We want a wheeled frame that takes part or all of a person's weight while they relearn to stand and walk, on the floor or over a treadmill. It's for the catalogue we sell to rehab clinics and university gait labs, about 150 a year. Today two therapists hold the patient up by hand. It has to carry 163 kg in a harness, raised and lowered on battery power at 16 mm/s. The harness hooks must come down to 1.45 m or less for somebody in a wheelchair and travel at least 640 mm, and a person of 1.9 m must be able to stand under it. During walking the support should follow the hips by 45 mm, set anywhere from 160 to 600 N, or not give at all. The patient should be able to turn right round or be held at any angle, with 400 mm free between their centreline and the frame at waist height. The therapist wants to read the kilos carried.

One person pushes it, so 110 kg at most. Lowered, it goes through 1.2 m doors and into a van with a 1.85 m opening. A wheelchair or treadmill 700 mm wide goes between its legs; the treadmill's hood is 620 mm high. It takes our existing handles of 25 mm tube, over 400 mm of height. Expect one full lift and lowering every 20 minutes, ten per charge, and wiping with disinfectant. It needs an emergency stop and a way down with a flat battery, and it mustn't crush anyone it's lowered onto. IEC 60601-1 applies.

We're a sheet-metal and welding shop with a few machine tools. We can pay for about ten simple tools, no more, and our press brake can't fold a deep, narrow U.

The designer's answer:

### 163 kg at arm's length

The payload is 163 × 9.81 = 1,600 N. I hang it 650 mm ahead of the lifting column. At waist height the nearest part of the frame, the knobs on the empty handle sockets, is then 491 mm from the patient's centreline. The column must carry 1,600 × 0.65 = 1,040 N m at any height.

### Low for the van, high for a tall patient

| Choice | Option | Result |
|---|---|---|
| Support | Fixed gantry with a hoist | Clears a 1.9 m person, so it can't enter a 1.85 m van |
| | **Column with an arm** | Sinks for transport |
| Column | Two stages | About 870 mm closed for 640 mm of travel; on a beam just over the treadmill's hood the machine is 1.88 m high |
| | **Three stages** | 594 mm closed, 1.68 m overall |
| Arm | Straight | Its lowest middle part is at 1.94 m, too close to a tall patient in shoes |
| | **Raised 166 mm by two knees** | 2.11 m |
| Spindle | Trapezoidal, about 45% efficient | Needs about 0.7 N m from the motor |
| | **Ball screw, about 90%** | Needs 0.35 N m |

### A column that stays straight

Each stage is 560 mm long. Fully raised, the guide pads are still 161 mm apart, so each loaded row presses with 1,040 / 0.161 = 6.5 kN. The pads sit near the corners, where the profiles are stiff. Front and rear pads have 0.25 mm of play a side. The side pads have 0.35 mm and are faced to the gauged gap, because the load draws the walls in by about 0.31 mm; that they don't pinch has to be tested.

### One motor, two moving stages

The spindle pushes the upper stage away from the middle one. A chain under a wheel on the middle stage, anchored to the other two, makes both rise equally. The spindle carries twice the lift force at half the speed.

- Needed: about 2.0 kN for patient and arm. Pad friction adds 0.12 × 4 × 6.5 / 2 = 1.6 kN, so 3.6 kN in all.
- Given: 0.35 N m × 30 × 0.6 = 6.3 N m at the screw; 2π × 6.3 × 0.9 / 0.004 = 8.9 kN, so about 4.5 kN at the head. The 175 W motor gives 175 / 377 = 0.46 N m.
- Speed: 3,600 / 30 × 4 / 60 = 8 mm/s, doubled to 16.
- Chain: 30 kN against the 5.5 kN current limit, a margin of 5.5.

A ball screw runs back under load, and a worm that is 60% efficient locks only at rest. A 3 N m drag brake therefore backs it; the load turns the screw with 2 × 2,000 × 0.004 × 0.9 / 2π = 2.3 N m.

### An arm that gives, and then stops

The boom rocks on a 20 mm pin. A coil spring of 88 N/mm acts 145 mm behind it, which is 88 × (145/640)² = 4.5 N/mm at the hooks. A knob sets the preload; run right down, it makes the arm rigid. After 51 mm a fixed bar stops the boom, so a broken spring drops the patient no further. The bar then takes 1,600 × 640 / 78 = 13 kN, and more from the jolt; its bending has to be worked out before release.

If the arm is lowered onto someone, it rides up 56 mm with only its own weight on them. A switch stops the motor after 17 mm.

The boom is 60 × 60 × 3 tube. At its pivot hole, 1,024 N m gives about 94 MPa. A 5 mm plate in each knee carries the walls round the bend.

The spreader turns on a ball thrust bearing and two bushes. A knob pinches a 156 mm disc to hold it at any angle. Two load cells send the weight by radio, so no cable crosses the swivel.

### Legs, bridge and handles

The patient hangs 345 mm inside the front castor stems. He puts 163 × 780 / 1,125 = 113 kg on the front pair, 57 kg each. With the machine's 99 kg, and reckoned on three castors as is usual, it's 262 / 3 = 87 kg each; they are rated at 130 kg. Each 50 × 50 × 3 leg then sees 853 N × 0.88 m = 751 N m, or 93 MPa.

The column twists the bridge with 520 N m toward each end. An open 4 mm channel would see about 280 MPa of shear from plain twisting. A 2 mm plate welded underneath closes it to a box, at under 20 MPa.

The handle clamp slides on the lowest stage. Its deep U is bent from flat bar, because the brake can't fold it.

### What each family is made of

| Pieces | Material | Process | What that asks |
|---|---|---|---|
| Bridge | S355, 4 mm | Laser, fold | One blank, relieved corners, welded mitres |
| Legs, boom, spreader | S355 tube | Saw, drill, weld | Bearing bores finished after welding |
| Cheeks, end plates | S355 | Laser, drill | Flat outlines |
| Pins, axles, swivel shaft | 42CrMo4 | Turn | Shoulders that set the play |
| Stages, carrier | 6061-T6 | Extrude, saw, drill | Constant sections, solid corners for screws |
| Guide pads | Acetal | Mould, face | One mould for both thicknesses |
| Stage rims | PA12 | Powder printing | No tool |
| Control box | PC-ABS V0 | Injection moulding | One pull, 0.75° draft |
| Hangers, lock disc | Stainless 304 | Laser; hangers folded | Smooth slots for webbing |
| Harness | Webbing, padded fabric | Cut, sew | Load in the webbing only |

Motor, worm set, ball screw, chains, bearings, castors, load cells, buckles and hooks are bought. Nine tools are needed: four extrusion dies and five moulds.

### Power and cables

Two 12 V, 2.9 Ah batteries sit in a removable pack. One cable runs from the control box into the column's foot and rises as a coiled cord round a guide rod. The stop button cuts the power to relays and motor. A recessed button lowers the arm past the controller. With a flat battery, a cordless driver turns the motor's shaft through a hole in the upper stage.

### Building and servicing

Weld and coat the frame first. Build carrier, chains, screw and gear on the middle plate, then slide the three profiles over them and close the ends. Bolt the column to the bridge from below, fit clamp and control box, then the arm, and hook on the harness. Load-test every machine at one and a half times the payload. The pack comes off without tools; getting at the chains means taking the column apart.

### Check against the brief

| Target | Verdict |
|---|---|
| 163 kg | **Missed** for want of the catch and the load-rated buckles named below. Otherwise to be load-tested; by the sums above, boom, legs and bridge see at most 94 MPa against a yield of 355, but the stop bar and the axle named below aren't shown to hold |
| 16 mm/s | Met by the ratios; loaded speed to be tested |
| Hooks at 1.45 m or less, 640 mm travel | Met: 1.30 m, 711 mm |
| 1.9 m person underneath | Met: 2.11 m under the swivel, arm fully down |
| Follows 45 mm; 160 to 600 N, or rigid | 51 mm, met; about 140 to 660 N, an estimate to be tested |
| Turns, or holds at any angle | Turning met, with no stop or cable at the swivel; holding torque to be tested |
| 400 mm free | Met: 491 mm at waist height, without handles |
| Shows the load | Met: two 200 kg cells for 163 kg, and a radio display |
| 110 kg | Not shown: the pieces add up to about 99 kg, which leaves 11 kg for the catch and steel buckles named below; to be weighed |
| 1.2 m door, 1.85 m van | Met: 1,135 mm with castors turned out; 1.68 m high |
| 700 mm between the legs | Met: 860 mm at the uprights, and 725 mm if facing castors swing inward. That case sets the bridge's width of 980 mm: one of 900 mm would save about 1 kg, but leave only 645 mm |
| 620 mm hood | Met: beam at 698 mm, cable loop at about 643 mm |
| Handles over 400 mm | Met: 460 mm |
| Lift and lower every 20 minutes | 89 s of the 120 s that 10% duty allows: met if the motor's maker confirms it over 20 minutes, as S3 means 10 unless stated |
| Ten lifts per charge | 7.4 A × 44 s × 10 = 0.9 Ah, plus lowering; to be tested |
| Disinfectant | To be tested; the column has no seals, only rims with a 0.5 mm gap, which need wiper lips if liquid gets in |
| Stop, way down, no crushing | Provided; to be tested |
| IEC 60601-1 | Not shown: tipping, safety factors and single faults have to be worked out, then tested |
| About ten tools | Met: nine |

The model has neither the catch behind the lifting chain nor the steel buckles, and both are needed before release.

Weak spots, of which I accept only the fifth. The rest stay open, and the first four must be put right before release:

- There is one lifting chain and no catch behind it; if it breaks, the patient drops by up to 0.36 m. A catch must hold the middle stage to the lowest one if the chain breaks, but not lock when dry pads merely slacken it on the way down; its strength, room and weight have to be worked out.
- The thigh straps hang on four plastic buckles. If they carry everything, each takes 1,600 / 4 = 400 N, which has to be proved. They must become load-rated steel buckles, which are heavier and harder against the hip; their size, and how the webbing is fastened to them, have to be worked out.
- If the pads run dry, at a friction of 0.2, the lift needs 2.0 + 2.6 = 4.6 kN, just over the rated 4.5 kN, so the tracks must stay greased; how often, and how without taking the column apart, has to be settled.
- The upper chain wheel's axle is held at one end only; a stall while the column closes can put 2 × 5.5 = 11 kN on it, 11.6 mm out from the carrier. Its 7.7 mm neck alone can't bear those 128 N m, so it needs support at both ends, or a lower current limit for closing; then it has to be tested.
- Above about 660 N of support the arm must be set rigid.
- Lowering without any power needs a driver and a trained person; the buyer must be asked whether clinics will have both at hand. It ends about 80 mm above the lowest position, where the middle stage covers the hole.

design.py (build123d, millimetres) builds the pieces and their assembly, and ends with product, the parts list, where each made piece names the folder of its shop programs. Its other words: bodies: what moves as one, the first standing still; joins: how the copies of a body hold; joints: a tree, each at 0 in the pose drawn; stops: copies that meet at the end of a range; loops: pins that close a linkage; couples: gears, screws, belts and cables; followers: pushed along until they touch; springs: their two ends; cables: drawn only; order: each copy with the way it comes from, and how far; show: about six seconds of the product at work; limbs: a latch, tab or flap that bends as part of its piece; carries: the load of its use; yearly: how many are made in a year; spec: the ratings, loads, sizes and flows of such a product; drives: what moves each axis; tools: tool points with their payload; unit: two parts of one bought reducer or screw. Part 1 of 5:

FILE: design.py
import math

from build123d import *


# x runs along the legs to the rear, y along the bridge; the column stands on the z axis.
UP, DOWN = (0, 0, 1), (0, 0, -1)
REAR, FRONT = (1, 0, 0), (-1, 0, 0)
FAR, NEAR = (0, 1, 0), (0, -1, 0)
SIDES = (-1, 1)
CORNERS = [(-1, -1), (1, -1), (1, 1), (-1, 1)]
ON = (Align.CENTER, Align.CENTER, Align.MIN)
UNDER = (Align.CENTER, Align.CENTER, Align.MAX)
PITCH = {3: 0.5, 4: 0.7, 5: 0.8, 6: 1, 8: 1.25, 10: 1.5, 12: 1.75, 16: 2}
TAP_DRILL = {3: 2.5, 4: 3.3, 5: 4.2, 6: 5, 8: 6.8, 10: 8.5, 12: 10.2, 16: 14}
CLEARANCE = {3: 3.4, 4: 4.5, 5: 5.5, 6: 6.6, 8: 9, 10: 11}
SUNK_HEAD = 2.24  # ISO 10642: head diameter over thread diameter
EDGE = 0.5  # lead-in chamfer of turned pieces
BREAK = 0.3  # dressed off the cut edges of pieces that are too large to tumble

# Legs and castors
BASE_W = 980  # leaves 725 between facing castors that swing inward
LEG_L, LEG, LEG_WALL, LEG_R = 1215, 50, 3, 4
LEG_TOP, LEG_REAR = 200, 175
LEG_Y = (BASE_W - LEG) / 2
LEG_X = LEG_REAR - LEG_L / 2
PLUG_HEAD = 3
LEG_CUT = LEG_L - 2 * PLUG_HEAD
CASTOR_X = LEG_L / 2 - 45  # from the leg's middle
CASTOR_H = LEG_TOP - LEG
WHEEL_D, WHEEL_W, WHEEL_RIM, TRAIL = 125, 30, 106, 40
AXLE_DROP = CASTOR_H - WHEEL_D / 2
STEM, STEM_L, PEDAL_AT, PEDAL_HUB = 12, 25, (62, -18), 15
BOSS_D, BOSS_L, BOSS_NECK_D, BOSS_TAP = 25, 30, 16, STEM_L + 2  # the castor's boss ties both walls of the leg together
CASTORS = [(LEG_X - CASTOR_X, -LEG_Y, -92), (LEG_X + CASTOR_X, -LEG_Y, -90), (LEG_X + CASTOR_X, LEG_Y, 125), (LEG_X - CASTOR_X, LEG_Y, 105)]

# Bridge
BRIDGE_TOP, BRIDGE_D, BRIDGE_T, BRIDGE_R = 785, 186, 4, 6
BEAM_FLANGE, UPRIGHT_FLANGE = 87, 58
CORNER_RELIEF, CORNER_GAP = 2, 0.4
FOOT_L, FOOT_W, FOOT_T = 250, 60, 6
FOOT_Y = (BASE_W - FOOT_W) / 2
FOOT_BOLT_X, FOOT_BOLT_Y, STUD_L, STUD_FLANGE = 112, 13, 20, 9  # ISO 13918 PT M8
BRIDGE_H = BRIDGE_TOP - LEG_TOP - FOOT_T
SEAT_L, SEAT_W, SEAT_T = 164, 220, 6
PAD_L, PAD_W, POST_PAD_T = 54, 24, 8  # takes the post's bolts
CLOSER_T, CLOSER_RISE, CLOSER_PLAY, ACCESS_D = 2, 5, 0.2, 28
COLUMN_BOLTS = [(sx * 64, sy * 52) for sx, sy in CORNERS]
COLUMN_BOLT, WASHER_T = 8, 1.6

# Column: three nested profiles
STROKE, OVERRUN, RISE = 711, 7, 313  # between the end switches; from each to its hard stop; how far each stage stands out
TRAVEL = STROKE + 2 * OVERRUN
STAGE_L, STAGE_R, STAGE_WALL, GLIDE_GAP = 560, 8, 8, 3.1
STEP = STAGE_WALL + GLIDE_GAP
LOWER = (177.4, 150.7)
MIDDLE = (LOWER[0] - 2 * STEP, LOWER[1] - 2 * STEP)
UPPER = (MIDDLE[0] - 2 * STEP, MIDDLE[1] - 2 * STEP)
UPPER_WALL = 4.5
RECESS, RECESS_SLOPE, STRIP = 2, 3, 28  # the shallow panel of each face, and the strip beside it
TRACK, HOLLOW = 44, 2  # the middle stage is thick where the gliders run, and hollowed from inside between
PORT_BOSS, PORT_TAP = 12.6, 28  # solid corners that take the screws
BASE_T, MIDDLE_T, TOP_T, RIM_T, RIM_PROUD, RIM_GAP = 10, 6, 10, 6, 1, 0.5
NOTCH_W, NOTCH_DEEP, NICK_W, NICK_DEEP, NICK_IN = 28, 5, 6, 3, 19
BASE_WINDOW = (70, 70)  # saves weight where the base plate carries nothing
END_GAP = 2  # between the middle rim and the upper stage's end, when closed
Z_LOWER = BRIDGE_TOP + BASE_T
Z_MIDDLE = Z_LOWER + MIDDLE_T + RISE
Z_UPPER = Z_MIDDLE + END_GAP + RIM_T + RISE
Z_HEAD = Z_UPPER + STAGE_L
Z_TOP = Z_HEAD + TOP_T
GLIDER_L, GLIDER_W, GLIDER_IN, GLIDER_END = 30, 18, 17, 16  # by the corners, where the walls are stiff
GLIDER_T = 2.85  # leaves 0.25 a side for the profiles' scatter; the boom's weight always holds the stages forward
SIDE_GLIDER_T = 2.75  # leaves 0.35 a side; the rated load at full height draws the side walls in by 0.31
GLIDER_STOCK, GLIDER_LAND, PEG_D, PEG_L, PEG_CORE, PEG_AT, PEG_GRIP = 0.8, 2.4, 7, 2, 3.4, 7, 0.2
RIM_SINK_D, RIM_SINK, RIM_SLEEVE_D = 11, 3.5, 8
CORD = (43.5, -28.5)  # axis of the coiled cord
CORD_HOLE, CORD_SLOT, COIL_R, COIL_TURNS = 35, 10, 11, 50
CORD_ROD_D, CORD_ROD_L, CORD_ROD_TIP, CORD_BORE, CORD_FLANGE_D, CORD_FLANGE = 14, 480, 12, 31, 38, 1.5
MOTOR_CABLE, ENTRY_X, ENTRY_H = 5, 108, 8

# Column: carrier, chain and rods
SPINDLE = (-34, 18)
CARRIER_W, CARRIER_BACK, CARRIER_FACE, CARRIER_PAD, CARRIER_BORE, CARRIER_L = 36, 18, 27, 24, 28.2, 470
FIN_T, FIN_OUT, SHOE_D, SHOE_Z, SHOE_PEG_D, SHOE_PEG = 4, 32, 28, 425, 10, 3.4
CHAIN_PITCH, CHAIN_TEETH, CHAIN_SPAN = 12.7, 10, 33  # ISO 10190 chain 428; the span in pitches
CHAIN_ROLLER, CHAIN_PIN, CHAIN_PLATE, CHAIN_SEAL = 8.5, 4.5, 11.8, 8
CHAIN_INNER, CHAIN_LINK, CHAIN_BUSH, CHAIN_OUTER, CHAIN_W = 7.9, 12, 15, 19, 21  # between the inner plates; over them, the bushes, the outer plates and the pins
CHAIN_R = CHAIN_PITCH / 2 / math.sin(math.pi / CHAIN_TEETH)
CHAIN_C, CHAIN_FEED = CHAIN_SPAN * CHAIN_PITCH, CHAIN_TEETH * CHAIN_PITCH / 360  # between the wheels; chain per degree
CHAIN_LOW, ANCHOR_LINK, ANCHOR_SPAN = 30, 6, 3  # lower wheel above the middle plate; the link on which each fork is centred, and how many it stands for
ANCHOR_PINS = [s * ANCHOR_SPAN * CHAIN_PITCH / 2 for s in SIDES]
ANCHOR_HEAD_D, ANCHOR_HEAD, ANCHOR_PLAY, ANCHOR_GROOVE, ANCHOR_GROOVE_W, ANCHOR_END = 7, 1.5, 0.2, 3.2, 0.65, 1.5
HUB_L, HUB_D, HUB_BORE = 23, 24, 16
CHAIN_X = SPINDLE[0] + CARRIER_FACE + HUB_L / 2 + 0.1
AXLE_HEAD_D, AXLE_HEAD, AXLE_GROOVE, AXLE_GROOVE_W, AXLE_END = 22, 3, 12, 1.35, 3
AXLE_PLAY = 0.5  # end play of the lower wheel, whose axle spans the carrier as extruded
IDLER_THREAD, IDLER_THREAD_L, IDLER_RELIEF_D, IDLER_RELIEF, IDLER_HEAD, IDLER_FLATS = 10, 12.4, 7.7, 2.4, 9, 19
ROD, ROD_X, ROD_END = 16, 24, 26
FORK_L, FORK_SLOT, FORK_CHEEK, FORK_IN, FORK_FLOOR, FORK_OUT = 51, CHAIN_BUSH + 0.4, 6.5, 7.5, 6.1, 10  # the last three from the chain's run, across it
FORK_WEB, FORK_R = (-3.5, 12.5), 3.2  # solid between the two slots, and clear of the wheels' teeth at both ends of the stroke
FORK_END = CHAIN_X - ROD_X - FORK_SLOT / 2 - FORK_CHEEK  # from the rod's axis
BUTTON_D, BUTTON_AT, BUTTON_PEG_D, SLIDE_PLAY = 14, 4, 5, 0.1
Z_CHAIN = Z_MIDDLE + CHAIN_LOW
Z_LOW_ANCHOR = Z_CHAIN + (ANCHOR_LINK + 0.5) * CHAIN_PITCH
Z_HIGH_ANCHOR = Z_CHAIN + CHAIN_C - (ANCHOR_LINK + 0.5) * CHAIN_PITCH
PUSH_ROD, PULL_ROD = (ROD_X, SPINDLE[1] - CHAIN_R), (ROD_X, SPINDLE[1] + CHAIN_R)
PUSH_ROD_L = round(Z_LOW_ANCHOR - Z_LOWER + ROD_END)
PULL_ROD_L = Z_HEAD - Z_MIDDLE - RISE  # it lands on the middle plate
STOP_PIN_D, STOP_PIN_L = 8, 30
Z_STOP_PIN = Z_MIDDLE - RISE + (TRAVEL + STOP_PIN_D) / 2

# Column: spindle drive
SCREW_D, SCREW_LEAD, JOURNAL_D, JOURNAL_L, JOURNAL_THREAD = 16, 4, 10, 33, 7  # ball screw 1604
NUT_D, NUT_L, NUT_FLANGE, NUT_FLANGE_D, NUT_FLATS, NUT_CIRCLE = 28, 30, 10, 48, 40, 38  # DIN 69051 form B
CARRIER_SCREW = NUT_CIRCLE / 2 * math.cos(math.radians(45))
SAFETY_D, SAFETY_L, SAFETY_GAP = 22, 14, 1
STOP_WASHER_D, STOP_WASHER_T, SCREW_TAP = 24, 3, 22
MODULE, TEETH, WORM_PD, CENTRES, BACKLASH = 1.25, 30, 16, 26.9, 0.08
HELIX = math.degrees(math.asin(MODULE / WORM_PD))
WORM_LEAD = math.pi * MODULE / math.cos(math.radians(HELIX))
GEAR_PD = MODULE * TEETH / math.cos(math.radians(HELIX))
GEAR_OD, GEAR_W, GEAR_HUB_D, GEAR_HUB, GEAR_STEP_D, GEAR_HEX, GEAR_PLAY = 41, 12, 22, 12, 17, 10, 0.06
CONSOLE_H, CONSOLE_X, CONSOLE_Y, CONSOLE_CUT, CONSOLE_R = 72, (-27, 26), (-48, 28), 18, 3  # about the spindle
CHAMBER_D, CHAMBER_H, SEAT_6001, SEAT_6001_H, SEAT_FLOAT, FLOOR_HOLE = 42, 60, 28, 8, 0.5, 24
SCREW_L = STAGE_L + END_GAP + RIM_T + TRAVEL / 2 - CHAMBER_H - SEAT_6001_H - CARRIER_L + NUT_L  # its stop washer meets the nut at the top
BRAKE_L, TANG_D, TANG_AT = 12.8, 8, (0, CHAMBER_D / 2 - 1, 0)
WORM_DROP, WORM_BORE, WORM_BORE_L, WORM_VENT = 41, 19, 51, 14
MOTOR_KEY, MOTOR_KEY_L, KEY_HOLE = 4, 7, 8  # a hexagon bit in the motor's shaft winds the column down when there is no power
MOTOR_D, MOTOR_L, MOTOR_SCREWS, SHAFT_D, SHAFT_L = 58, 68, 21, 8, 10
WORM_HUB_D, WORM_HUB, WORM_NECK_D, WORM_NECK, WORM_L, WORM_STUB_D, WORM_STUB, WORM_PIN_D, WORM_PIN = 16, 11, 12, 5, 18, 9, 10, 6, 6
WORM_GAP, WORM_SCREW, WORM_JOURNAL = 1, 5, WORM_PIN_D + 0.006
CAP_D, CAP_H, CAP_ROOM_D, CAP_RECESS, CAP_BORE, CAP_WEB = 45, 28, 24.5, 3, 12, 8
THRUST_51100_H = 9
CONSOLE_SCREWS = [(19, 21), (16, -41), (0, -41), (-21, -18)]
MOTOR_SINK_D, MOTOR_SINK = 9.5, 6

# Column: end switches
BOARD_T = 1.6
SWITCH_BOARD_L, SWITCH_BOARD_W, SWITCH_BOARD_Y, SWITCH_BOARD_DROP, STANDOFF = 414, 26, 20, 75, 3
SWITCH_BOARD_HOLES = [45, 150, 255, 359]  # from its upper end
BUMP_L, BUMP_H, BUMP_LAP, RAMP = 4, 4.75, 0.4, 30  # BUMP_LAP: how far a roller is on the bump at the hard stop
SWITCHES = [22, 22 + TRAVEL / 2 + BUMP_L - 2 * BUMP_LAP]
SWITCH_PLUGS = {"cord": (110, 10), "motor": (68, 10), "hall": (90, 10), "hall cord": (132, 10), "guard": (55, 10)}
SWITCH_L, SWITCH_H, SWITCH_T = 20, 10.2, 6.4
LEVER_PIVOT, LEVER_L, LEVER_FREE, LEVER_SWING, ROLLER_D = (-8, -1), 14.5, 15, 17.5, 4.8
SWITCH_PINS, SWITCH_PIN_Y = (-8, 0.8, 8), 13
TRIP_Y, TRIP_T, TRIP_W, TRIP_R, TRIP_FOOT, TRIP_ARM, TRIP_EAR, TRIP_SET = 3.5, 3, 12, 3, 5, 48, 40, 1.5
TRIP_X = ROD_X + ROD / 2 + STANDOFF + BOARD_T + SWITCH_T / 2
BUMP_Z = END_GAP + RIM_T + STAGE_L - SWITCH_BOARD_DROP - SWITCHES[0] - LEVER_PIVOT[0] - LEVER_L + BUMP_LAP - BUMP_L / 2
CORD_CLIP = (SWITCH_BOARD_HOLES[1], 10)

# Handle clamp
CLAMP_Z, CLAMP_H, CLAMP_T, CLAMP_R, CLAMP_END = 838, 110, 4, 5, 87
LINER_W, LINER_H, LINER_T, LINER_IN = 18, 100, 2, 18
CLAMP_PLAY = 1  # beside each side liner
CLAMP_X, CLAMP_Y = LOWER[0] / 2 + LINER_T, LOWER[1] / 2 + CLAMP_PLAY + LINER_T
SOCKET_D, SOCKET_WALL, SOCKET_L, SOCKET_Z = 30, 2, 245, 930  # takes 25 mm handle tube
SOCKET_Y = CLAMP_Y + CLAMP_T + SOCKET_D / 2
LOCK_AT, INDEX_AT, INDEX_D, RING_PIN_D = 23, 10, 8, 6  # from the socket's mouth
LOCK_BOSS_D, LOCK_BOSS_H, LOCK_SPIGOT_D, LOCK_SPIGOT, LOCK_STUD_L, LOCK_STUD_OUT = 18, 8, 14, 2, 20, 6
DRAW_BOSS_L, DRAW_BOSS_Z, TUBE_NUT_L = 46, 857, 26
CLAMP_PLATE_W, CLAMP_PLATE_H, CLAMP_PLATE_T, CLAMP_PLATE_Z, CLAMP_PLATE_R = 228, 103, 8, 898, 10
GRIP_X, GRIP_D, GRIP_WALL, GRIP_L, FOAM_D, FOAM_BORE, FOAM_L = -4, 25, 2, 148, 38, 24, 134
KNOB_D, KNOB_H, KNOB_HUB, KNOB_LOBES = 48, 30, 19, 7

# Yoke: mount, boom and spring
REACH, YOKE_TURN = 650, -27
YOKE_T = 10
YOKE_BOLTS = [(sx * 50, sy * 18) for sx, sy in CORNERS]
PIVOT_X, PIVOT_Z, PIVOT_D, PIVOT_PLAY = -10, 64, 20, 1  # heights above the column's top; the play beside each bush
CHEEK_T, CHEEK_H, CHEEK_EAR, CHEEK_R, CHEEK_FOOT, CHEEK_RISE, CHEEK_WINDOW = 8, 132, 19, 14, 54, 8, (92, 36)
BOOM, BOOM_WALL, BOOM_R, BOOM_ANGLE, BOOM_LIFT = 60, 3, 6, 40, 166
TAIL_END, TAIL_KNEE, NOSE_END = 165, -110, 38
NOSE_KNEE = TAIL_KNEE - BOOM_LIFT / math.tan(math.radians(BOOM_ANGLE))
KNEE_PLATE, KNEE_T, KNEE_R, KNEE_HOLE = (69, 73), 5, 9, 36  # a plate in each mitre, with a land all round for the fillet welds
KNEE_SET = KNEE_T / 2 / math.cos(math.radians(BOOM_ANGLE / 2))  # each tube ends this far short of its knee
TAIL_START = TAIL_KNEE + KNEE_SET
RISER_L = BOOM_LIFT / math.sin(math.radians(BOOM_ANGLE)) - 2 * KNEE_SET
NOSE_L = REACH + NOSE_END + NOSE_KNEE - KNEE_SET
FLEX, BAR_D, LIMIT_ARM, STOP_PAD_L, STOP_PAD_T = 4.6, 16, 78, 40, 5
STOP_BAR = (PIVOT_X + LIMIT_ARM, PIVOT_Z + ((BOOM + BAR_D) / 2 + STOP_PAD_T + LIMIT_ARM * math.sin(math.radians(FLEX))) / math.cos(math.radians(FLEX)))
SLEEVE_D, SLEEVE_L, BUSH_D, BUSH_L, BUSH_FLANGE, BUSH_WALL = 36, 64, 23, 15, 30, 1.5
PIN_HEAD_D, PIN_HEAD, PIN_FLATS, PIN_THREAD, PIN_THREAD_L, PIN_RELIEF_D, PIN_RELIEF = 30, 6, 24, 12, 22, 9.4, 4
CHEEK_Y = SLEEVE_L / 2 + BUSH_WALL + PIVOT_PLAY
PIN_L = 2 * (CHEEK_Y + CHEEK_T) + 1  # the nut's washer seats on its shoulder, and never draws the cheeks in
TIE_X, TIE_Z, TIE_HOLE, TIE_BORE, TIE_SPACER_D = 135, 10, 36, 16.5, 22  # 25 or more from the rims and the clamp when the column is closed
TIE_ARM = Vector(TIE_X - PIVOT_X, PIVOT_Z - TIE_Z)
RIDE = math.degrees(math.atan2(TIE_ARM.Y, TIE_ARM.X) - math.asin((BOOM + TIE_SPACER_D) / 2 / TIE_ARM.length))  # how far the boom rides up before its tail meets the spacers
TIE_D, TIE_L, TIE_THREAD_L, TIE_EYE_D, TIE_EYE_W = 16, 260, 57, 32, 17  # DIN 444 B
TRUNNION_D, TRUNNION_L, TRUNNION_FLAT, TRUNNION_SEAT = 32, 64, 10, 27
SPRING_D, SPRING_WIRE, SPRING_COILS, SPRING_FREE, SPRING_L = 65, 10, 7, 146, 128
SPRING_SEAT_T, SPRING_SPIGOT_D, SPRING_SPIGOT, SPRING_NECK_D, SPRING_NECK = 5, 44, 5, 26, 24
LANDING_D, LANDING_T = 84, 6  # the spring seat's flange, which lands on the cheeks
KNOB_WASHER, FLEX_KNOB_H, KNOB_DOWN, KNOB_UP = 4, 40, 26, 12  # run right down, the knob meets the stop sleeve and the yoke is rigid
LANDING_Z = PIVOT_Z + TRUNNION_FLAT + SPRING_NECK
Z_SPRING = Z_TOP + LANDING_Z + LANDING_T
Z_FLEX_KNOB = Z_SPRING + SPRING_L + SPRING_SEAT_T + KNOB_WASHER
GUARD, GUARD_D, GUARD_L, GUARD_OUT, GUARD_NUT, GUARD_ROOM = (27, 20), 12, 44, 26, 2, 22  # the switch under the boom's tail that stops the lowering
PLUNGER_D, PLUNGER_GAP, PLUNGER_TRAVEL = 6, 0.2, 4

# Yoke: swivel, spreader and scale
HOUSING_D, HOUSING_L, HOUSING_RISE, THRUST_ROOM_D, THRUST_ROOM = 50, 97, 172, 36, 22
Z_HOUSING = Z_TOP + HOUSING_RISE
Z_THRUST = Z_HOUSING + HOUSING_L - THRUST_ROOM
SWIVEL_D, SWIVEL_HEAD_D, SWIVEL_HEAD, SWIVEL_PLAY, SPIGOT_D, SPIGOT_THREAD_L, THRUST_H = 20, 32, 6, 0.5, 16, 28, 10
SWIVEL_L = HOUSING_L - THRUST_ROOM + THRUST_H + SWIVEL_PLAY
SWIVEL_KEY, SWIVEL_KEY_L = 8, 8  # a hexagon key holds the shaft while its nut is tightened
SPREADER, SPREADER_WALL, SPREADER_R, SPREADER_L, SPREADER_DROP = 40, 3, 4, 470, 58
SPREADER_HUB_D, SPREADER_HUB_L, HUB_SEAT, HUB_HOLE, CROSS_PIN_D, CROSS_PIN_DROP = 30, 81, 50, 16.5, 5, 25
DISC_D, DISC_T, DISC_DROP, LOCK_R = 156, 4, 9, 70  # the swivel's lock pinches this disc
DISC_SEAT_D, DISC_SEAT = 38, 5
ARM_T, ARM_RISE, ARM_W, ARM_RING, ARM_END, ARM_PLAY = 8, 11, 48, 70, 12, 0.5  # heights from the middle of the disc
CALIPER_T, CALIPER_TOP, CALIPER_LEG, CALIPER_GAP, CALIPER_EAR, CALIPER_DROP = 20, 27, 26, 3.5, 5, 2
PUCK_D, PUCK_H, LINING_D, LINING_T, JAW_T, JAW_SCREWS = 14, 8, 16, 2, 10, (88, 101)
JAW_DROP, JAW_END, CALIPER_IN = DISC_T / 2 + LINING_T, DISC_D / 2 + CALIPER_GAP + CALIPER_LEG, LOCK_R - PUCK_D
NUT_CAP_D, NUT_CAP_H = 36, 30
Z_HUB = Z_HOUSING - SWIVEL_PLAY
Z_SPREADER, Z_DISC = Z_HUB - SPREADER_DROP, Z_HUB - DISC_DROP
CELL_W, CELL_H, CELL_T = 51, 76, 19
SENDER_X, SENDER_L, SENDER_H, SENDER_T, SENDER_EARS = 85, 70, 36, 22, 40
EYE_D, EYE_WIRE, HOOK_L, HOOK_WIRE, HOOK_WIDE, HOOK_NARROW = 45, 10, 80, 8, 40, 28  # DIN 580 M10; DIN 5299 C
GATE_PLAY = 0.2  # at each end of a hook's gate
Z_CELL = Z_SPREADER - SPREADER / 2 - 2 - CELL_H
Z_HOOK = Z_CELL - (EYE_D - EYE_WIRE) - (HOOK_L - 2 * HOOK_WIRE)

# Harness: x across the patient, -y ahead of him. Straps, sleeves, tabs and belts are polyester webbing of 10 kN or more; pads and cuffs are foam in a nylon cover.
WEB_T, WEB_FOLD, BAR_R = 1.5, 2.5, 2
BELT_W, STRAP_W, ELASTIC_W = 38, 25, 50
WRAP_Z, WRAP_H, PAD_T = 1158, 284, 5
CHEST, BREAST_FLAT, BREAST_R, BREAST_ANGLE, STRAP_FLAT, FLANK_R = 152, 52, 110, 55, 40, 30
PAD_EDGE, BELT_STEP, BUCKLE_BAR, LADDER_Y, CINCH = 21, 121, 27, -40, 14
ARM_PAD_W, ARM_PAD_H, ARM_PAD_Z = 72, 90, 1277
TAIL_L, TAIL_Y, TAIL_SPLAY, HEM = 185, 21, 2, 10
ADJUSTER_Z, STRAP_LAP = 1440, 80
ADJUSTER_L, ADJUSTER_T, ADJUSTER_BARS, ADJUSTER_PINCH = 28, 3, 22, 7  # between its end bars; from the upper one to the middle bar
TAB_L, DROP_Z, DROP_L = 105, 964, 215
CUFF_Z, CUFF_H, CUFF_T, CUFF_GAP, CUFF_BANDS = 802, 215, 5, 4, (884, 770)
CUFF_FLAP, CUFF_TUCK, CUFF_TAB_IN, CUFF_TAB_OUT = 70, 125, 25, 35  # degrees round the front of the thigh
HANGER_T, HANGER_R, HANGER_FLAT, HANGER_WING, HANGER_H, HANGER_SLOT, HANGER_EYE, HANGER_EYE_D = 5, 6.5, 18, 46, 28, 25, 28, 12
SLOT_L, SLOT_W, SLOT_R, HANGER_CORNER, HANGER_EYE_R, HANGER_ROOT_R = 29, 5.2, 2.5, 4, 12, 6
HOOK_BEND = HOOK_NARROW / 2 - HOOK_WIRE  # inside its narrow end, where the edges of the hanger's eye bear
Z_HANGER = Z_HOOK + HOOK_BEND - math.sqrt(HOOK_BEND ** 2 - (HANGER_T / 2) ** 2) - HANGER_EYE_D / 2 - HANGER_EYE

# Control box
POST_X, POST_D, POST_W, POST_WALL, POST_R, POST_Z, POST_L = 111, 15, 30, 2, 3, 714, 421
POST_BOLTS, BOX_BOLTS = (728, 758), (830, 1075)
SHELF_T, SHELF_R, SHELF_W, SHELF_H, SHELF_TOE = 2, 2, 40, 330, 22
RIB_X = POST_X + POST_D + SHELF_T
BOX_X, BOX_D, BOX_W, BOX_Z, BOX_H, BOX_WALL, BOX_EDGE = 138, 39, 88, 786, 418, 2.5, 3
BOX_FACE, BOX_TOP = BOX_X + BOX_D, BOX_Z + BOX_H
SEAM = BOX_FACE - BOX_WALL
DRAFT, RIB = 0.75, 2  # the shells are pulled along x
INSIDE_R, ROOT_R, SHUT_OFF = BOX_WALL / 2, RIB / 2, 4  # between walls; at the roots of rails and bosses; degrees where core and cavity shut on each other
CHIN_D, CHIN_R = 37, 24
HEAD_Z, HEAD_D, HEAD_LIP, HEAD_BROW, HEAD_NOSE_R, HEAD_SEAM, HEAD_STEP = 1143, 55, 16, 39, 22, 10, 0.4
PACK_Z, PACK_D, PACK_TOP, PACK_NECK, PACK_R, PACK_BULGE, LID_T = 875, 75, 1116, 14, 9, 8, 3.5
CELL_SIZE, CELL_ZS, FUSE_Z = (56, 79, 99), (890, 1000), 1050
CELL_PLAY, FOAM_PAD, FOAM_PAD_T = 2.5, 50, 3.5  # room for the batteries' scatter, which foam takes up
COVER_SCREWS = [(sy * 35, z) for z in (900, 1100) for sy in SIDES]
LID_SCREWS = [(sy * 28, z) for z in (883, 1130) for sy in SIDES]
PACK_PEGS, PACK_PEG_D = [(0, 1065)], 8
TOE_Y, TOE_W, TOE_L, TOE_PLAY, PACK_SWING = 15, 10, 3.5, 0.4, 7  # the pack stands on two toes in slots of the chin
CONTACT_Z, CONTACT_W, CONTACT_H, CONTACT_GRIP = 1122, 24, 10, 0.03
BOARD_L, BOARD_W, BOARD_X, BOARD_Z = 200, 60, 149, 955
BOARD_HOLES = [(sy * 25.5, z) for z in (-94, 0, 94) for sy in SIDES]
BOARD_PLUGS = {"battery": (84, 11), "stop": (84, -11), "foil": (66, -17), "lowering": (-27, -25), "motor": (-84, 11), "hall": (-66, -8), "handset": (-84, -11), "charger": (-66, -18)}
PILOT, PILOT_L, TAPPER_CLEAR, TAPPER_SINK_D, TAPPER_SINK = 2.3, 9, 3.3, 6.2, 2.4  # for 2.9 mm tapping screws
LABEL_X, LABEL_Z, LABEL_H, LABEL_T = (143, 187), 838, 62, 0.3
RAIL_GAPS = (1060, 1076, 1086, 1103)
STOP_X, STOP_HOLE = 158, 22.3  # IEC 60947-5-1 D22
MOTOR_PORT, PORT_D, PORT_FLANGE = (162, -20, BOX_Z), 16, 1
SOUND_HOLES = [(x, BOX_W / 2, z) for x in (158, 166) for z in (958, 966, 974)]
HANDSET_PORT, LOWERING_PORT, SMALL_PORT_D, JACK_X = (158, BOX_W / 2, 820), (158, BOX_W / 2, 1135), 12, 195
HOOK_W, HOOK_T, HOOK_OUT, HOOK_GUSSET, HANDSET_OUT, HANDSET_L = 6, 4, 23, 24, 17, 134  # hook on the far side
HANDSET = (SEAM - HOOK_W / 2, 1085)
LATCH_T, LATCH_W, LATCH_ROOT, LATCH_ARM, LATCH_BEND, LATCH_AT, LATCH_SCREW_Y = 0.4, 30, 9, 32.5, 12, 53, 9
CATCH_H, LATCH_LIFT = 4, 6  # the face on the pack's neck that the latch butts; degrees that free it
DISPLAY_Y, MAGNET_D, MAGNET_T, MAGNET_STUD, MAGNET_AT = 220, 43, 6, 6, 42


# ---------------------------------------------------------------- features that many pieces share

def at(origin, z_dir=UP, x_dir=None):
    return Plane(origin=origin, x_dir=x_dir, z_dir=z_dir).location


def hole(place, along, d, depth, **more):
    return dict(at=place, along=along, d=d, depth=depth, **more)


def tapped(place, along, size, depth, through=False):
    return hole(place, along, TAP_DRILL[size], depth + 3 * PITCH[size], tap=size, tap_depth=depth + 2 * PITCH[size] * through)


def sunk(place, along, size, depth):
    return hole(place, along, CLEARANCE[size], depth, countersink=SUNK_HEAD * size)


def drill(holes, pointed=False):
    """Cuts plain, reamed, tapped and countersunk holes in the piece being built; pointed: with the cone of a 118 degree drill."""
    for h in holes:
        with Locations(at(h["at"], -Vector(h["along"]))):
            Cylinder(h.get("ream", h["d"]) / 2, h["depth"], align=UNDER, mode=Mode.SUBTRACT)
            if pointed:
                with Locations((0, 0, -h["depth"])):
                    Cone(0, h["d"] / 2, 0.3 * h["d"], align=UNDER, mode=Mode.SUBTRACT)
            if "tap" in h:
                Cylinder(h["tap"] / 2, h["tap_depth"], align=UNDER, mode=Mode.SUBTRACT)
            if "countersink" in h:
                Cone(h["d"] / 2, h["countersink"] / 2, (h["countersink"] - h["d"]) / 2, align=UNDER, mode=Mode.SUBTRACT)


def block(x, y, z, mode=Mode.ADD):
    """A box between three pairs of limits."""
    with Locations((sum(x) / 2, sum(y) / 2, sum(z) / 2)):
        Box(abs(x[1] - x[0]), abs(y[1] - y[0]), abs(z[1] - z[0]), mode=mode)


def peg(place, along, d, length, mode=Mode.ADD):
    with Locations(at(place, along)):
        Cylinder(d / 2, length, align=ON, mode=mode)


def steps(*rows, start=0, edge=EDGE, tip=0):
    """The half outline (r, z) of a stepped shaft from rows of (diameter, length), each outer corner chamfered; tip: a longer chamfer at a thread's start."""
    points, z = [], start
    for k, (d, length) in enumerate(rows):
        rises, falls = k == 0 or rows[k - 1][0] < d - 2 * edge, k == len(rows) - 1 or rows[k + 1][0] < d - 2 * edge
        lead_in = tip if tip and k == 0 else edge
        points += [(d / 2 - lead_in, z), (d / 2, z + lead_in)] if rises else [(d / 2, z)]
        z += length
        points += [(d / 2, z - edge), (d / 2 - edge, z)] if falls else [(d / 2, z)]
    return points


def bore(d, z0, z1, edge=EDGE):
    """The half outline of a through bore with a lead-in at each mouth."""
    return [(d / 2 + edge, z0), (d / 2, z0 + edge), (d / 2, z1 - edge), (d / 2 + edge, z1)]


def half_section(outside, inside=None):
    with BuildSketch(Plane.XZ) as section:
        with BuildLine():
            Polyline(*outside, *(inside or [(0, outside[0][1]), (0, outside[-1][1])])[::-1], close=True)
        make_face()
    return section.sketch


def spanner_flats(across, z0, z1):
    for s in SIDES:
        block((-across, across), (s * across / 2, s * across), (z0, z1), Mode.SUBTRACT)


def hex_socket(across, z, depth):
    with BuildSketch(Plane.XY.offset(z)) as socket:
        RegularPolygon(across / 2, 6, major_radius=False)
    extrude(socket.sketch, -depth, mode=Mode.SUBTRACT)


def cut_edges(part, t):
    """Where the cut faces of a folded sheet meet its two sides."""
    def across(edge):
        return abs(edge.length - t) < 0.01

    return [e for face in part.faces() if face.edges().filter_by(across) for e in face.edges() if not across(e)]


def box_section(w, h, wall, r, plane=Plane.YZ):
    with BuildSketch(plane) as section:
        RectangleRounded(w, h, r)
        RectangleRounded(w - 2 * wall, h - 2 * wall, max(r - wall, 0.5), mode=Mode.SUBTRACT)
    return section.sketch


def walk(path, point=(0, 0), heading=0):
    """The places and headings along a path of lengths and (radius, degrees) turns."""
    poses = [(Vector(point), heading)]
    for leg in path:
        p, a = poses[-1]
        if isinstance(leg, tuple):
            arm = Vector(0, math.copysign(leg[0], leg[1])).rotate(Axis.Z, a)
            poses.append((p + arm - arm.rotate(Axis.Z, leg[1]), a + leg[1]))
        else:
            poses.append((p + Vector(leg, 0).rotate(Axis.Z, a), a))
    return poses


def strip_section(path, t, before=(), plane=Plane.XY):
    """The edge view of a strip whose middle leaves the origin along x; before: what leads up to the origin."""
    back = walk([(leg[0], -leg[1]) if isinstance(leg, tuple) else leg for leg in before[::-1]], heading=180)[-1]
    legs = [*before, *path]
    poses = walk(legs, back[0], back[1] + 180)

    def beside(pose, side):
        return pose[0] + Vector(0, side * t / 2).rotate(Axis.Z, pose[1])

    with BuildSketch(plane) as section:
        with BuildLine():
            for side in SIDES:
                for leg, a, b in zip(legs, poses, poses[1:]):
                    if isinstance(leg, tuple):
                        ThreePointArc(beside(a, side), beside(walk([(leg[0], leg[1] / 2)], *a)[-1], side), beside(b, side))
                    else:
                        Line(beside(a, side), beside(b, side))
            for end in (poses[0], poses[-1]):
                Line(beside(end, -1), beside(end, 1))
        make_face()
    return section.sketch


# ---------------------------------------------------------------- legs and bridge

LEG_HOLES = [hole((s * CASTOR_X, 0, -LEG / 2), UP, BOSS_D, LEG_WALL) for s in SIDES]


def make_leg():
    with BuildPart() as leg:
        extrude(box_section(LEG, LEG, LEG_WALL, LEG_R), LEG_CUT / 2, both=True)
        drill(LEG_HOLES)
    return leg.part


# The chamfer takes the weld in the bottom wall, which is dressed flush; the neck bears on the top wall and is fillet-welded to it through the leg's open end
CASTOR_BOSS = steps((BOSS_D - 0.1, BOSS_L), (BOSS_NECK_D, LEG - LEG_WALL - BOSS_L), tip=2.5)
CASTOR_BOSS_HOLES = [tapped((0, 0, 0), UP, STEM, BOSS_TAP)]


def make_castor_boss():
    with BuildPart() as boss:
        revolve(half_section(CASTOR_BOSS), Axis.Z)
        drill(CASTOR_BOSS_HOLES, pointed=True)
    return boss.part


BRIDGE_OUT = BRIDGE_R + BRIDGE_T
BRIDGE_BEND = (BRIDGE_R + BRIDGE_T / 2, -90)
BRIDGE_HOLES = [hole((BRIDGE_D / 2, 0, z - BRIDGE_TOP), FRONT, CLEARANCE[6], BRIDGE_T) for z in POST_BOLTS]
Z_POST_PAD = sum(POST_BOLTS) / 2
POST_PAD_HOLES = [tapped((z - Z_POST_PAD, 0, POST_PAD_T), DOWN, 6, POST_PAD_T, True) for z in POST_BOLTS]


def make_bridge():
    """Beam and both uprights, folded from one sheet and welded at the mitres; the origin is the middle of its top."""
    x, y, mitre = BRIDGE_D / 2 - BRIDGE_OUT, BASE_W / 2 - BRIDGE_OUT, UPRIGHT_FLANGE - BRIDGE_OUT
    with BuildPart() as bridge:
        extrude(strip_section([y, BRIDGE_BEND, BRIDGE_H - BRIDGE_OUT], BRIDGE_T, plane=Plane((0, 0, -BRIDGE_T / 2), FAR, REAR)), x)
        with BuildPart():  # flange of the beam, mitred at the corner
            extrude(strip_section([BRIDGE_BEND, BEAM_FLANGE - BRIDGE_OUT], BRIDGE_T, plane=Plane((x, 0, -BRIDGE_T / 2), REAR, NEAR)), y, dir=FAR)
            with BuildSketch(Plane.YZ.offset(x)):
                Polygon((y - CORNER_GAP, -BRIDGE_OUT), (y - mitre - CORNER_GAP, -UPRIGHT_FLANGE), (y - mitre - CORNER_GAP, -BEAM_FLANGE), (y + 1, -BEAM_FLANGE), (y + 1, -BRIDGE_OUT), align=None)
            extrude(amount=BRIDGE_D, both=True, mode=Mode.SUBTRACT)
        with BuildPart():  # flange of the upright
            extrude(strip_section([BRIDGE_BEND, mitre], BRIDGE_T, plane=Plane((x, (BASE_W - BRIDGE_T) / 2, -BRIDGE_H), REAR, UP)), BRIDGE_H - BRIDGE_OUT, dir=UP)
            with BuildSketch(Plane.YZ.offset(x)):
                Polygon((y, -BRIDGE_OUT), (y - mitre, -BRIDGE_OUT), (y - mitre, -UPRIGHT_FLANGE), align=None)
            extrude(amount=BRIDGE_D, both=True, mode=Mode.SUBTRACT)
        block((x - CORNER_RELIEF, BRIDGE_D), (y - CORNER_RELIEF, BASE_W), (-BRIDGE_OUT - CORNER_RELIEF, 1), Mode.SUBTRACT)
        chamfer([e for e in cut_edges(bridge.part, BRIDGE_T) if min(e.center().X, e.center().Y, e.center().Z + BRIDGE_H) > 0.01], BREAK)  # but for the foot, which is welded
        mirror(about=Plane.YZ)
        mirror(about=Plane.XZ)
        drill([hole((*p, 0), DOWN, CLEARANCE[COLUMN_BOLT], BRIDGE_T) for p in COLUMN_BOLTS] + BRIDGE_HOLES)
    return bridge.part


def make_foot_plate():
    with BuildPart() as plate:
        with BuildSketch():
            RectangleRounded(FOOT_L, FOOT_W, 5)
            with Locations((0, LEG_Y - FOOT_Y)), GridLocations(2 * FOOT_BOLT_X, 2 * FOOT_BOLT_Y, 2, 2):
                Circle((STUD_FLANGE + 1) / 2, mode=Mode.SUBTRACT)
        extrude(amount=FOOT_T)
    return plate.part


def make_column_seat():
    with BuildPart() as seat:
        with BuildSketch():
            RectangleRounded(SEAT_L, SEAT_W, 10)
            with Locations(*COLUMN_BOLTS):
                Circle(CLEARANCE[COLUMN_BOLT] / 2, mode=Mode.SUBTRACT)
        extrude(amount=SEAT_T)
    return seat.part


def post_pad_outline():
    with BuildSketch() as outline:
        RectangleRounded(PAD_L, PAD_W, 3)
    return outline.sketch


def make_post_pad():
    with BuildPart() as pad:
        extrude(post_pad_outline(), POST_PAD_T)
        drill(POST_PAD_HOLES)
    return pad.part


def closing_plate_outline():
    with BuildSketch() as outline:
        RectangleRounded(BRIDGE_D - 2 * BRIDGE_T - CLOSER_PLAY, BASE_W - 2 * BRIDGE_T - CLOSER_PLAY, BRIDGE_R + 1)
        with Locations(*COLUMN_BOLTS):
            Circle(ACCESS_D / 2, mode=Mode.SUBTRACT)
    return outline.sketch


def make_closing_plate():
    """Closes the beam to a box, against the twist of the load."""
    with BuildPart() as plate:
        extrude(closing_plate_outline(), CLOSER_T)
        chamfer(plate.edges().filter_by(Plane.XY), BREAK)
    return plate.part


def make_castor_head():
    with BuildPart() as head:
        revolve(half_section([(10, -19), (10, -16), (6, -16), (6, -4), (22, -4), (22, 0), (STEM / 2, 0), (STEM / 2, STEM_L)]), Axis.Z)
    return head.part


def make_castor_fork():
    with BuildPart() as fork:
        with BuildSketch(Plane.XZ):  # hood and tapering legs
            with BuildLine():
                Polyline((-25, -24), (-25, -4.05), (26, -4.05), (62, -10), (62, -29))
                RadiusArc((62, -29), (51, -46), -22)
                Line((51, -46), (TRAIL + 12, -AXLE_DROP))
                ThreePointArc((TRAIL + 12, -AXLE_DROP), (TRAIL + 4, -AXLE_DROP - 11.5), (TRAIL - 8, -AXLE_DROP - 9))
                RadiusArc((TRAIL - 8, -AXLE_DROP - 9), (-25, -24), 190)
            make_face()
        extrude(amount=25, both=True)
        with BuildSketch():  # round about the king pin, narrower behind
            with BuildLine():
                ThreePointArc((2, 24), (-24, 0), (2, -24))
                Polyline((2, -24), (64, -18.5), (64, 18.5), (2, 24))
            make_face()
        extrude(amount=-CASTOR_H, mode=Mode.INTERSECT)
        peg((TRAIL, -16.2, -AXLE_DROP), FAR, WHEEL_D + 5, 32.4, Mode.SUBTRACT)
        peg((TRAIL, -21.5, -AXLE_DROP), FAR, 8, 43)
        for s in SIDES:
            peg((TRAIL, s * 18, -AXLE_DROP), (0, s, 0), 15, 4)
        peg((PEDAL_AT[0], -25, PEDAL_AT[1]), FAR, PEDAL_HUB + 0.2, 50, Mode.SUBTRACT)
        peg((PEDAL_AT[0], -18.5, PEDAL_AT[1]), FAR, 4, 37)
        for s in SIDES:
            peg((PEDAL_AT[0], s * 17, PEDAL_AT[1]), (0, s, 0), PEDAL_HUB + 2, 2)
        peg((0, 0, 0), DOWN, 12.1, 16, Mode.SUBTRACT)
        peg((0, 0, -15.95), DOWN, 21, 30, Mode.SUBTRACT)
    return fork.part


def make_castor_pedal():
    x, z = PEDAL_AT
    with BuildPart() as pedal:
        with BuildSketch(Plane.XZ):
            Polygon((x + 3, z + 6), (x + 4, z - 5), (x + 20, z - 9), (x + 36, z - 5), (x + 36, z), (x + 20, z + 5), align=None)
            with Locations(PEDAL_AT):
                Circle(PEDAL_HUB / 2)
                Circle(2.05, mode=Mode.SUBTRACT)
        extrude(amount=16.9, both=True)
        with BuildSketch(), Locations((x, 0)):
            RectangleRounded(72, 34, 13)
        extrude(amount=-40, mode=Mode.INTERSECT)
    return pedal.part


def make_castor_wheel():
    r, w = WHEEL_RIM / 2, WHEEL_W / 2
    with BuildPart() as wheel:
        revolve(half_section([(9, -16.1), (9, -w), (r - 8, -w), (r - 4, 2 - w), (r - 4, 5 - w), (r - 2.5, 5 - w), (r - 2.5, 1 - w), (r, 1 - w),
                              (r, w - 1), (r - 2.5, w - 1), (r - 2.5, w - 5), (r - 4, w - 5), (r - 4, w - 2), (r - 8, w), (9, w), (9, 16.1)], [(4.05, -16.1), (4.05, 16.1)]), Axis.Z)
    return wheel.part


def make_castor_tyre():
    with BuildPart() as tyre:
        Cylinder(WHEEL_D / 2, WHEEL_W - 2)
        fillet(tyre.edges().filter_by(GeomType.CIRCLE), 8)
        Cylinder(WHEEL_RIM / 2, WHEEL_W, mode=Mode.SUBTRACT)
    return tyre.part


def tube_plug(w, h, wall, r, head=PLUG_HEAD, deep=12):
    with BuildPart() as plug:
        with BuildSketch():
            RectangleRounded(w, h, r)
        extrude(amount=head)
        chamfer(plug.edges().group_by(Axis.Z)[-1], head / 3)
        extrude(box_section(w - 2 * wall, h - 2 * wall, 1.5, max(r - wall, 1), Plane.XY), -deep)
    return plug.part


def make_leg_plug():
    return tube_plug(LEG, LEG, LEG_WALL, LEG_R)


# ---------------------------------------------------------------- column: profiles, rims and gliders

def ports(size):
    return [(sx * (size[0] / 2 - STAGE_R), sy * (size[1] / 2 - STAGE_R)) for sx, sy in CORNERS]


def glider_places(size):
    """Two places on each face of a stage: x, y and the face's normal."""
    x, y = size[0] / 2, size[1] / 2
    return [p for sx, sy in CORNERS for p in ((sx * x, sy * (y - GLIDER_IN), (sx, 0, 0)), (sx * (x - GLIDER_IN), sy * y, (0, sy, 0)))]


def stage_section(size, wall, hollow=0, recess=0):
    """A stage's profile, with solid corners; its walls may be hollowed from inside between the tracks, or have a recess outside."""
    with BuildSketch() as section:
        RectangleRounded(*size, STAGE_R)
        RectangleRounded(size[0] - 2 * wall, size[1] - 2 * wall, 1, mode=Mode.SUBTRACT)
        for turn in (0, 90, 180, 270):
            half, outside = size[turn % 180 // 90] / 2, size[1 - turn % 180 // 90] / 2
            for edge, face, deep in ((half - TRACK, outside - wall, hollow), (half - STRIP, outside, -recess)):
                if deep:
                    Polygon((-edge, face), (edge, face), (edge - RECESS_SLOPE, face + deep), (RECESS_SLOPE - edge, face + deep), align=None, rotation=turn, mode=Mode.SUBTRACT)
        with Locations(*ports(size)):
            Circle(PORT_BOSS / 2)
    return section.sketch


def port_holes(size, foot=True, head=True):
    return [tapped((*p, z), way, 6, PORT_TAP) for z, way, wanted in ((0, UP, foot), (STAGE_L, DOWN, head)) if wanted for p in ports(size)]


def foot_peg_holes(size, depth=PEG_L + 0.1):
    return [hole((x, y, GLIDER_END + s * PEG_AT), tuple(-Vector(n)), PEG_D, depth) for x, y, n in glider_places(size) for s in SIDES]

def head_peg_holes(inner):
    """Through the front and far walls; these guide an extension drill into the walls that face them, whose outsides stay whole"""
    places = [(Vector(x, y, STAGE_L - GLIDER_END + s * PEG_AT), Vector(n)) for x, y, n in glider_places(inner) for s in SIDES]
    return [hole(tuple(p + n * STEP), tuple(-n), PEG_D, STAGE_WALL, countersink=PEG_D + 2 * BREAK) for p, n in places if n.X - n.Y < 0] + [
        hole(tuple(p + n * GLIDE_GAP), tuple(n), PEG_D, PEG_L + 0.1) for p, n in places if n.X - n.Y > 0]


LOWER_SECTION = (LOWER, STAGE_WALL, 0, RECESS)
MIDDLE_SECTION = (MIDDLE, STAGE_WALL, HOLLOW)
UPPER_SECTION = (UPPER, UPPER_WALL)
LOWER_HOLES = port_holes(LOWER) + head_peg_holes(MIDDLE)
MIDDLE_HOLES = port_holes(MIDDLE) + foot_peg_holes(MIDDLE) + head_peg_holes(UPPER)
UPPER_HOLES = port_holes(UPPER, foot=False) + foot_peg_holes(UPPER, UPPER_WALL + 0.5) + [
    sunk((ROD_X, UPPER[1] / 2, Z_HIGH_ANCHOR - Z_UPPER), NEAR, 5, UPPER_WALL), hole((UPPER[0] / 2, SPINDLE[1] - CENTRES, STAGE_L - WORM_DROP), FRONT, KEY_HOLE, UPPER_WALL)]


def stage(section, holes):
    with BuildPart() as profile:
        extrude(stage_section(*section), STAGE_L, dir=UP)
        chamfer([edge for end in profile.faces().filter_by(Axis.Z) for edge in end.outer_wire().edges()], BREAK)
        drill(holes, pointed=True)
    return profile.part


def make_lower_stage():
    return stage(LOWER_SECTION, LOWER_HOLES)


def make_middle_stage():
    return stage(MIDDLE_SECTION, MIDDLE_HOLES)


def make_upper_stage():
    return stage(UPPER_SECTION, UPPER_HOLES)


def rim(outer, inner):
    """Caps a stage and wipes the next; it carries no load."""
    with BuildPart() as cap:
        with BuildSketch():
            RectangleRounded(outer[0] + 2 * RIM_PROUD, outer[1] + 2 * RIM_PROUD, STAGE_R + RIM_PROUD)
        extrude(amount=RIM_T)
        fillet(cap.edges().group_by(Axis.Z)[-1], 2)
        with BuildSketch():
            RectangleRounded(inner[0] + 2 * RIM_GAP, inner[1] + 2 * RIM_GAP, STAGE_R + RIM_GAP)
        extrude(amount=RIM_T, mode=Mode.SUBTRACT)
        with Locations(*[(*p, RIM_T) for p in ports(outer)]):
            CounterBoreHole(RIM_SLEEVE_D / 2 + 0.3, RIM_SINK_D / 2, RIM_SINK, RIM_T)
    return cap.part


def make_lower_rim():
    return rim(LOWER, MIDDLE)


def make_middle_rim():
    return rim(MIDDLE, UPPER)


def glider_body(t=GLIDER_T, stock=0):
    with BuildPart() as body:
        with BuildSketch():
            RectangleRounded(GLIDER_L, GLIDER_W, 3)
        extrude(amount=t + stock, taper=1)
        chamfer(body.edges().group_by(Axis.Z)[-1], t + stock - GLIDER_LAND)
    return body.part


def glider(t, stock=0):
    """Its pegs take the drag into a stage's wall. It is moulded too thick, and faced to size.
    The tracks are greased with a PTFE grease."""
    with BuildPart() as pad:
        add(glider_body(t, stock))
        with Locations(*[(s * PEG_AT, 0, 0) for s in SIDES]):
            Cylinder((PEG_D + PEG_GRIP) / 2, PEG_L, align=UNDER)
            Cylinder(PEG_CORE / 2, PEG_L, align=UNDER, mode=Mode.SUBTRACT)
    return pad.part


def make_glider():
    """On the front and rear walls, where it carries the load's moment."""
    return glider(GLIDER_T)


def make_side_glider():
    """The same moulding, faced to suit the gap that is gauged between its two profiles, so that the walls never pinch it."""
    return glider(SIDE_GLIDER_T)


CARRIER_SCREWS = [(sx * CARRIER_SCREW, sy * CARRIER_SCREW) for sx, sy in CORNERS]
BASE_PLATE_HOLES = [sunk((*p, 0), UP, 6, BASE_T) for p in (*ports(LOWER), CORD)] + [sunk((*PUSH_ROD, 0), UP, 8, BASE_T)] + [tapped((*p, 0), UP, COLUMN_BOLT, BASE_T, True) for p in COLUMN_BOLTS]
MIDDLE_PLATE_HOLES = [sunk((*p, 0), UP, 6, MIDDLE_T) for p in ports(MIDDLE)] + [sunk((SPINDLE[0] + x, SPINDLE[1] + y, 0), UP, 5, MIDDLE_T) for x, y in CARRIER_SCREWS]
TOP_PLATE_HOLES = [sunk((*p, TOP_T), DOWN, 6, TOP_T) for p in ports(UPPER)] + [sunk((*PULL_ROD, TOP_T), DOWN, 8, TOP_T)] + [
    sunk((SPINDLE[0] + x, SPINDLE[1] + y, TOP_T), DOWN, 5, TOP_T) for x, y in CONSOLE_SCREWS] + [tapped((*p, TOP_T), DOWN, COLUMN_BOLT, TOP_T, True) for p in YOKE_BOLTS]


def base_plate_outline():
    with BuildSketch() as outline:
        RectangleRounded(*LOWER, STAGE_R)
        with Locations((0, LOWER[1] / 2), (0, -LOWER[1] / 2)):
            RectangleRounded(NOTCH_W, 2 * NOTCH_DEEP, 1, mode=Mode.SUBTRACT)
        with GridLocations(LOWER[0] - 2 * NICK_IN, LOWER[1], 2, 2):
            RectangleRounded(NICK_W, 2 * NICK_DEEP, 1, mode=Mode.SUBTRACT)
        with Locations((LOWER[0] / 2, CORD[1])):
            SlotOverall(LOWER[0] - 2 * (CORD[0] + COIL_R) + MOTOR_CABLE, CORD_SLOT, mode=Mode.SUBTRACT)
        with Locations((SPINDLE[0], 0)):
            RectangleRounded(*BASE_WINDOW, BASE_T, mode=Mode.SUBTRACT)
    return outline.sketch


def make_base_plate():
    with BuildPart() as plate:
        extrude(base_plate_outline(), BASE_T)
        drill(BASE_PLATE_HOLES)
    return plate.part


def middle_plate_outline():
    with BuildSketch() as outline:
        RectangleRounded(*MIDDLE, STAGE_R)
        with Locations(PUSH_ROD):
            RectangleRounded(ROD + 2, ROD + 2, 2.5, mode=Mode.SUBTRACT)
        with Locations(CORD):
            Circle(CORD_HOLE / 2, mode=Mode.SUBTRACT)
        with Locations((TRIP_X, TRIP_Y)):
            RectangleRounded(TRIP_T + 1.5, TRIP_W + 2, 1, mode=Mode.SUBTRACT)
    return outline.sketch


def make_middle_plate():
    with BuildPart() as plate:
        extrude(middle_plate_outline(), MIDDLE_T)
        drill(MIDDLE_PLATE_HOLES)
    return plate.part


def top_plate_outline():
    with BuildSketch() as outline:
        RectangleRounded(*UPPER, STAGE_R)
        with Locations(GUARD):
            Circle(GUARD_D / 2 + 0.2, mode=Mode.SUBTRACT)
    return outline.sketch


def make_top_plate():
    with BuildPart() as plate:
        extrude(top_plate_outline(), TOP_T)
        drill(TOP_PLATE_HOLES)
    return plate.part


CORD_ROD = [(CORD_ROD_D / 2, 0), (CORD_ROD_D / 2, CORD_ROD_L - CORD_ROD_TIP), (CORD_ROD_D / 4, CORD_ROD_L)]
CORD_ROD_HOLES = [tapped((0, 0, 0), UP, 6, 23)]
CORD_BUSH = steps((CORD_HOLE + PEG_GRIP, MIDDLE_T), (CORD_FLANGE_D, CORD_FLANGE), start=-MIDDLE_T, edge=0.3)
CORD_BUSH_BORE = bore(CORD_BORE, -MIDDLE_T, CORD_FLANGE, 1.4)


def make_cord_rod():
    """Stands in the coiled cord, higher than the middle plate ever rises, and keeps every turn inside the bush."""
    with BuildPart() as rod:
        revolve(half_section(CORD_ROD), Axis.Z)
        drill(CORD_ROD_HOLES)
    return rod.part


def make_cord_bush():
    with BuildPart() as bush:
        revolve(half_section(CORD_BUSH, CORD_BUSH_BORE), Axis.Z)
    return bush.part


# ---------------------------------------------------------------- column: carrier, chain and rods

CARRIER_HOLES = [tapped((*p, z), way, 5, 17) for z, way in ((0, UP), (CARRIER_L, DOWN)) for p in CARRIER_SCREWS] + [
    hole((CARRIER_FACE, 0, CHAIN_LOW), FRONT, HUB_BORE - 0.3, CARRIER_FACE + CARRIER_BACK, ream=HUB_BORE),
    tapped((CARRIER_FACE, 0, CHAIN_LOW + CHAIN_C), FRONT, IDLER_THREAD, CARRIER_FACE - CARRIER_BORE / 2 + 2, True), hole((-CARRIER_BACK, 0, SHOE_Z), REAR, SHOE_PEG_D, CARRIER_BACK)]


def carrier_section():
    with BuildSketch() as section:
        RectangleRounded(2 * CARRIER_BACK, CARRIER_W, 2)
        Rectangle(CARRIER_FACE, CARRIER_PAD, align=(Align.MIN, Align.CENTER))
        with Locations((CARRIER_BACK, 0)):  # the fin that the push rod's head slides on
            Rectangle(FIN_T, FIN_OUT, align=Align.MAX)
        Circle(CARRIER_BORE / 2, mode=Mode.SUBTRACT)
    return section.sketch


def make_carrier():
    with BuildPart() as carrier:
        extrude(carrier_section(), CARRIER_L)
        drill(CARRIER_HOLES)
    return carrier.part


CARRIER_SHOE = steps((SHOE_PEG_D + PEG_GRIP, SHOE_PEG), (SHOE_D, UPPER[0] / 2 - UPPER_WALL + SPINDLE[0] - CARRIER_BACK - SLIDE_PLAY), start=-SHOE_PEG)
FORK_BUTTON = steps((BUTTON_PEG_D + PEG_GRIP / 2, SHOE_PEG), (BUTTON_D, ROD_X + FORK_END - SPINDLE[0] - CARRIER_BACK - SLIDE_PLAY), start=-SHOE_PEG)


def make_carrier_shoe():
    """Slides in the upper stage, and takes the moment of the chain's pull off the spindle."""
    with BuildPart() as shoe:
        revolve(half_section(CARRIER_SHOE), Axis.Z)
    return shoe.part


def make_fork_button():
    with BuildPart() as button:
        revolve(half_section(FORK_BUTTON), Axis.Z)
    return button.part


AXLE_L = CARRIER_FACE + CARRIER_BACK + HUB_L + AXLE_PLAY
CHAIN_AXLE = steps((HUB_BORE - 0.03, AXLE_END + AXLE_GROOVE_W + AXLE_L), (AXLE_HEAD_D, AXLE_HEAD), start=-AXLE_END - AXLE_GROOVE_W)
IDLER_AXLE = steps((IDLER_THREAD, IDLER_THREAD_L - IDLER_RELIEF), (IDLER_RELIEF_D, IDLER_RELIEF), (HUB_BORE - 0.03, HUB_L + 0.2), (AXLE_HEAD_D, IDLER_HEAD), start=-IDLER_THREAD_L, tip=1)


def make_chain_axle():
    with BuildPart() as axle:
        revolve(half_section(CHAIN_AXLE), Axis.Z)
        with BuildSketch():  # groove for a DIN 6799 clip
            Circle(HUB_BORE)
            Circle(AXLE_GROOVE / 2, mode=Mode.SUBTRACT)
        extrude(amount=-AXLE_GROOVE_W, mode=Mode.SUBTRACT)
    return axle.part


def make_idler_axle():
    with BuildPart() as axle:
        revolve(half_section(IDLER_AXLE), Axis.Z)
        spanner_flats(IDLER_FLATS, HUB_L + 0.2 + AXLE_HEAD, IDLER_AXLE[-1][1])
    return axle.part


def make_chain_wheel():
    with BuildPart() as wheel:
        with BuildSketch():
            Circle(CHAIN_R + 2.2)
            with PolarLocations(CHAIN_R, CHAIN_TEETH):
                Circle(CHAIN_ROLLER / 2 + 0.05, mode=Mode.SUBTRACT)
                Polygon((-1.8, -3.85), (4, -6.4), (4, 6.4), (-1.8, 3.85), align=None, mode=Mode.SUBTRACT)
        extrude(amount=3.6, both=True)
        Cylinder(HUB_D / 2, HUB_L)
        Cylinder(HUB_BORE / 2 + 0.02, HUB_L, mode=Mode.SUBTRACT)
    return wheel.part


def chain_pins():
    """Up one run, over the idler, down the other run and under the lower wheel."""
    run = [Vector(-CHAIN_R, k * CHAIN_PITCH) for k in range(CHAIN_SPAN)]
    wrap = [Vector(0, CHAIN_C) + Vector(-CHAIN_R, 0).rotate(Axis.Z, -k * 360 / CHAIN_TEETH) for k in range(CHAIN_TEETH // 2)]
    return run + wrap + [Vector(0, CHAIN_C) - p for p in run + wrap]
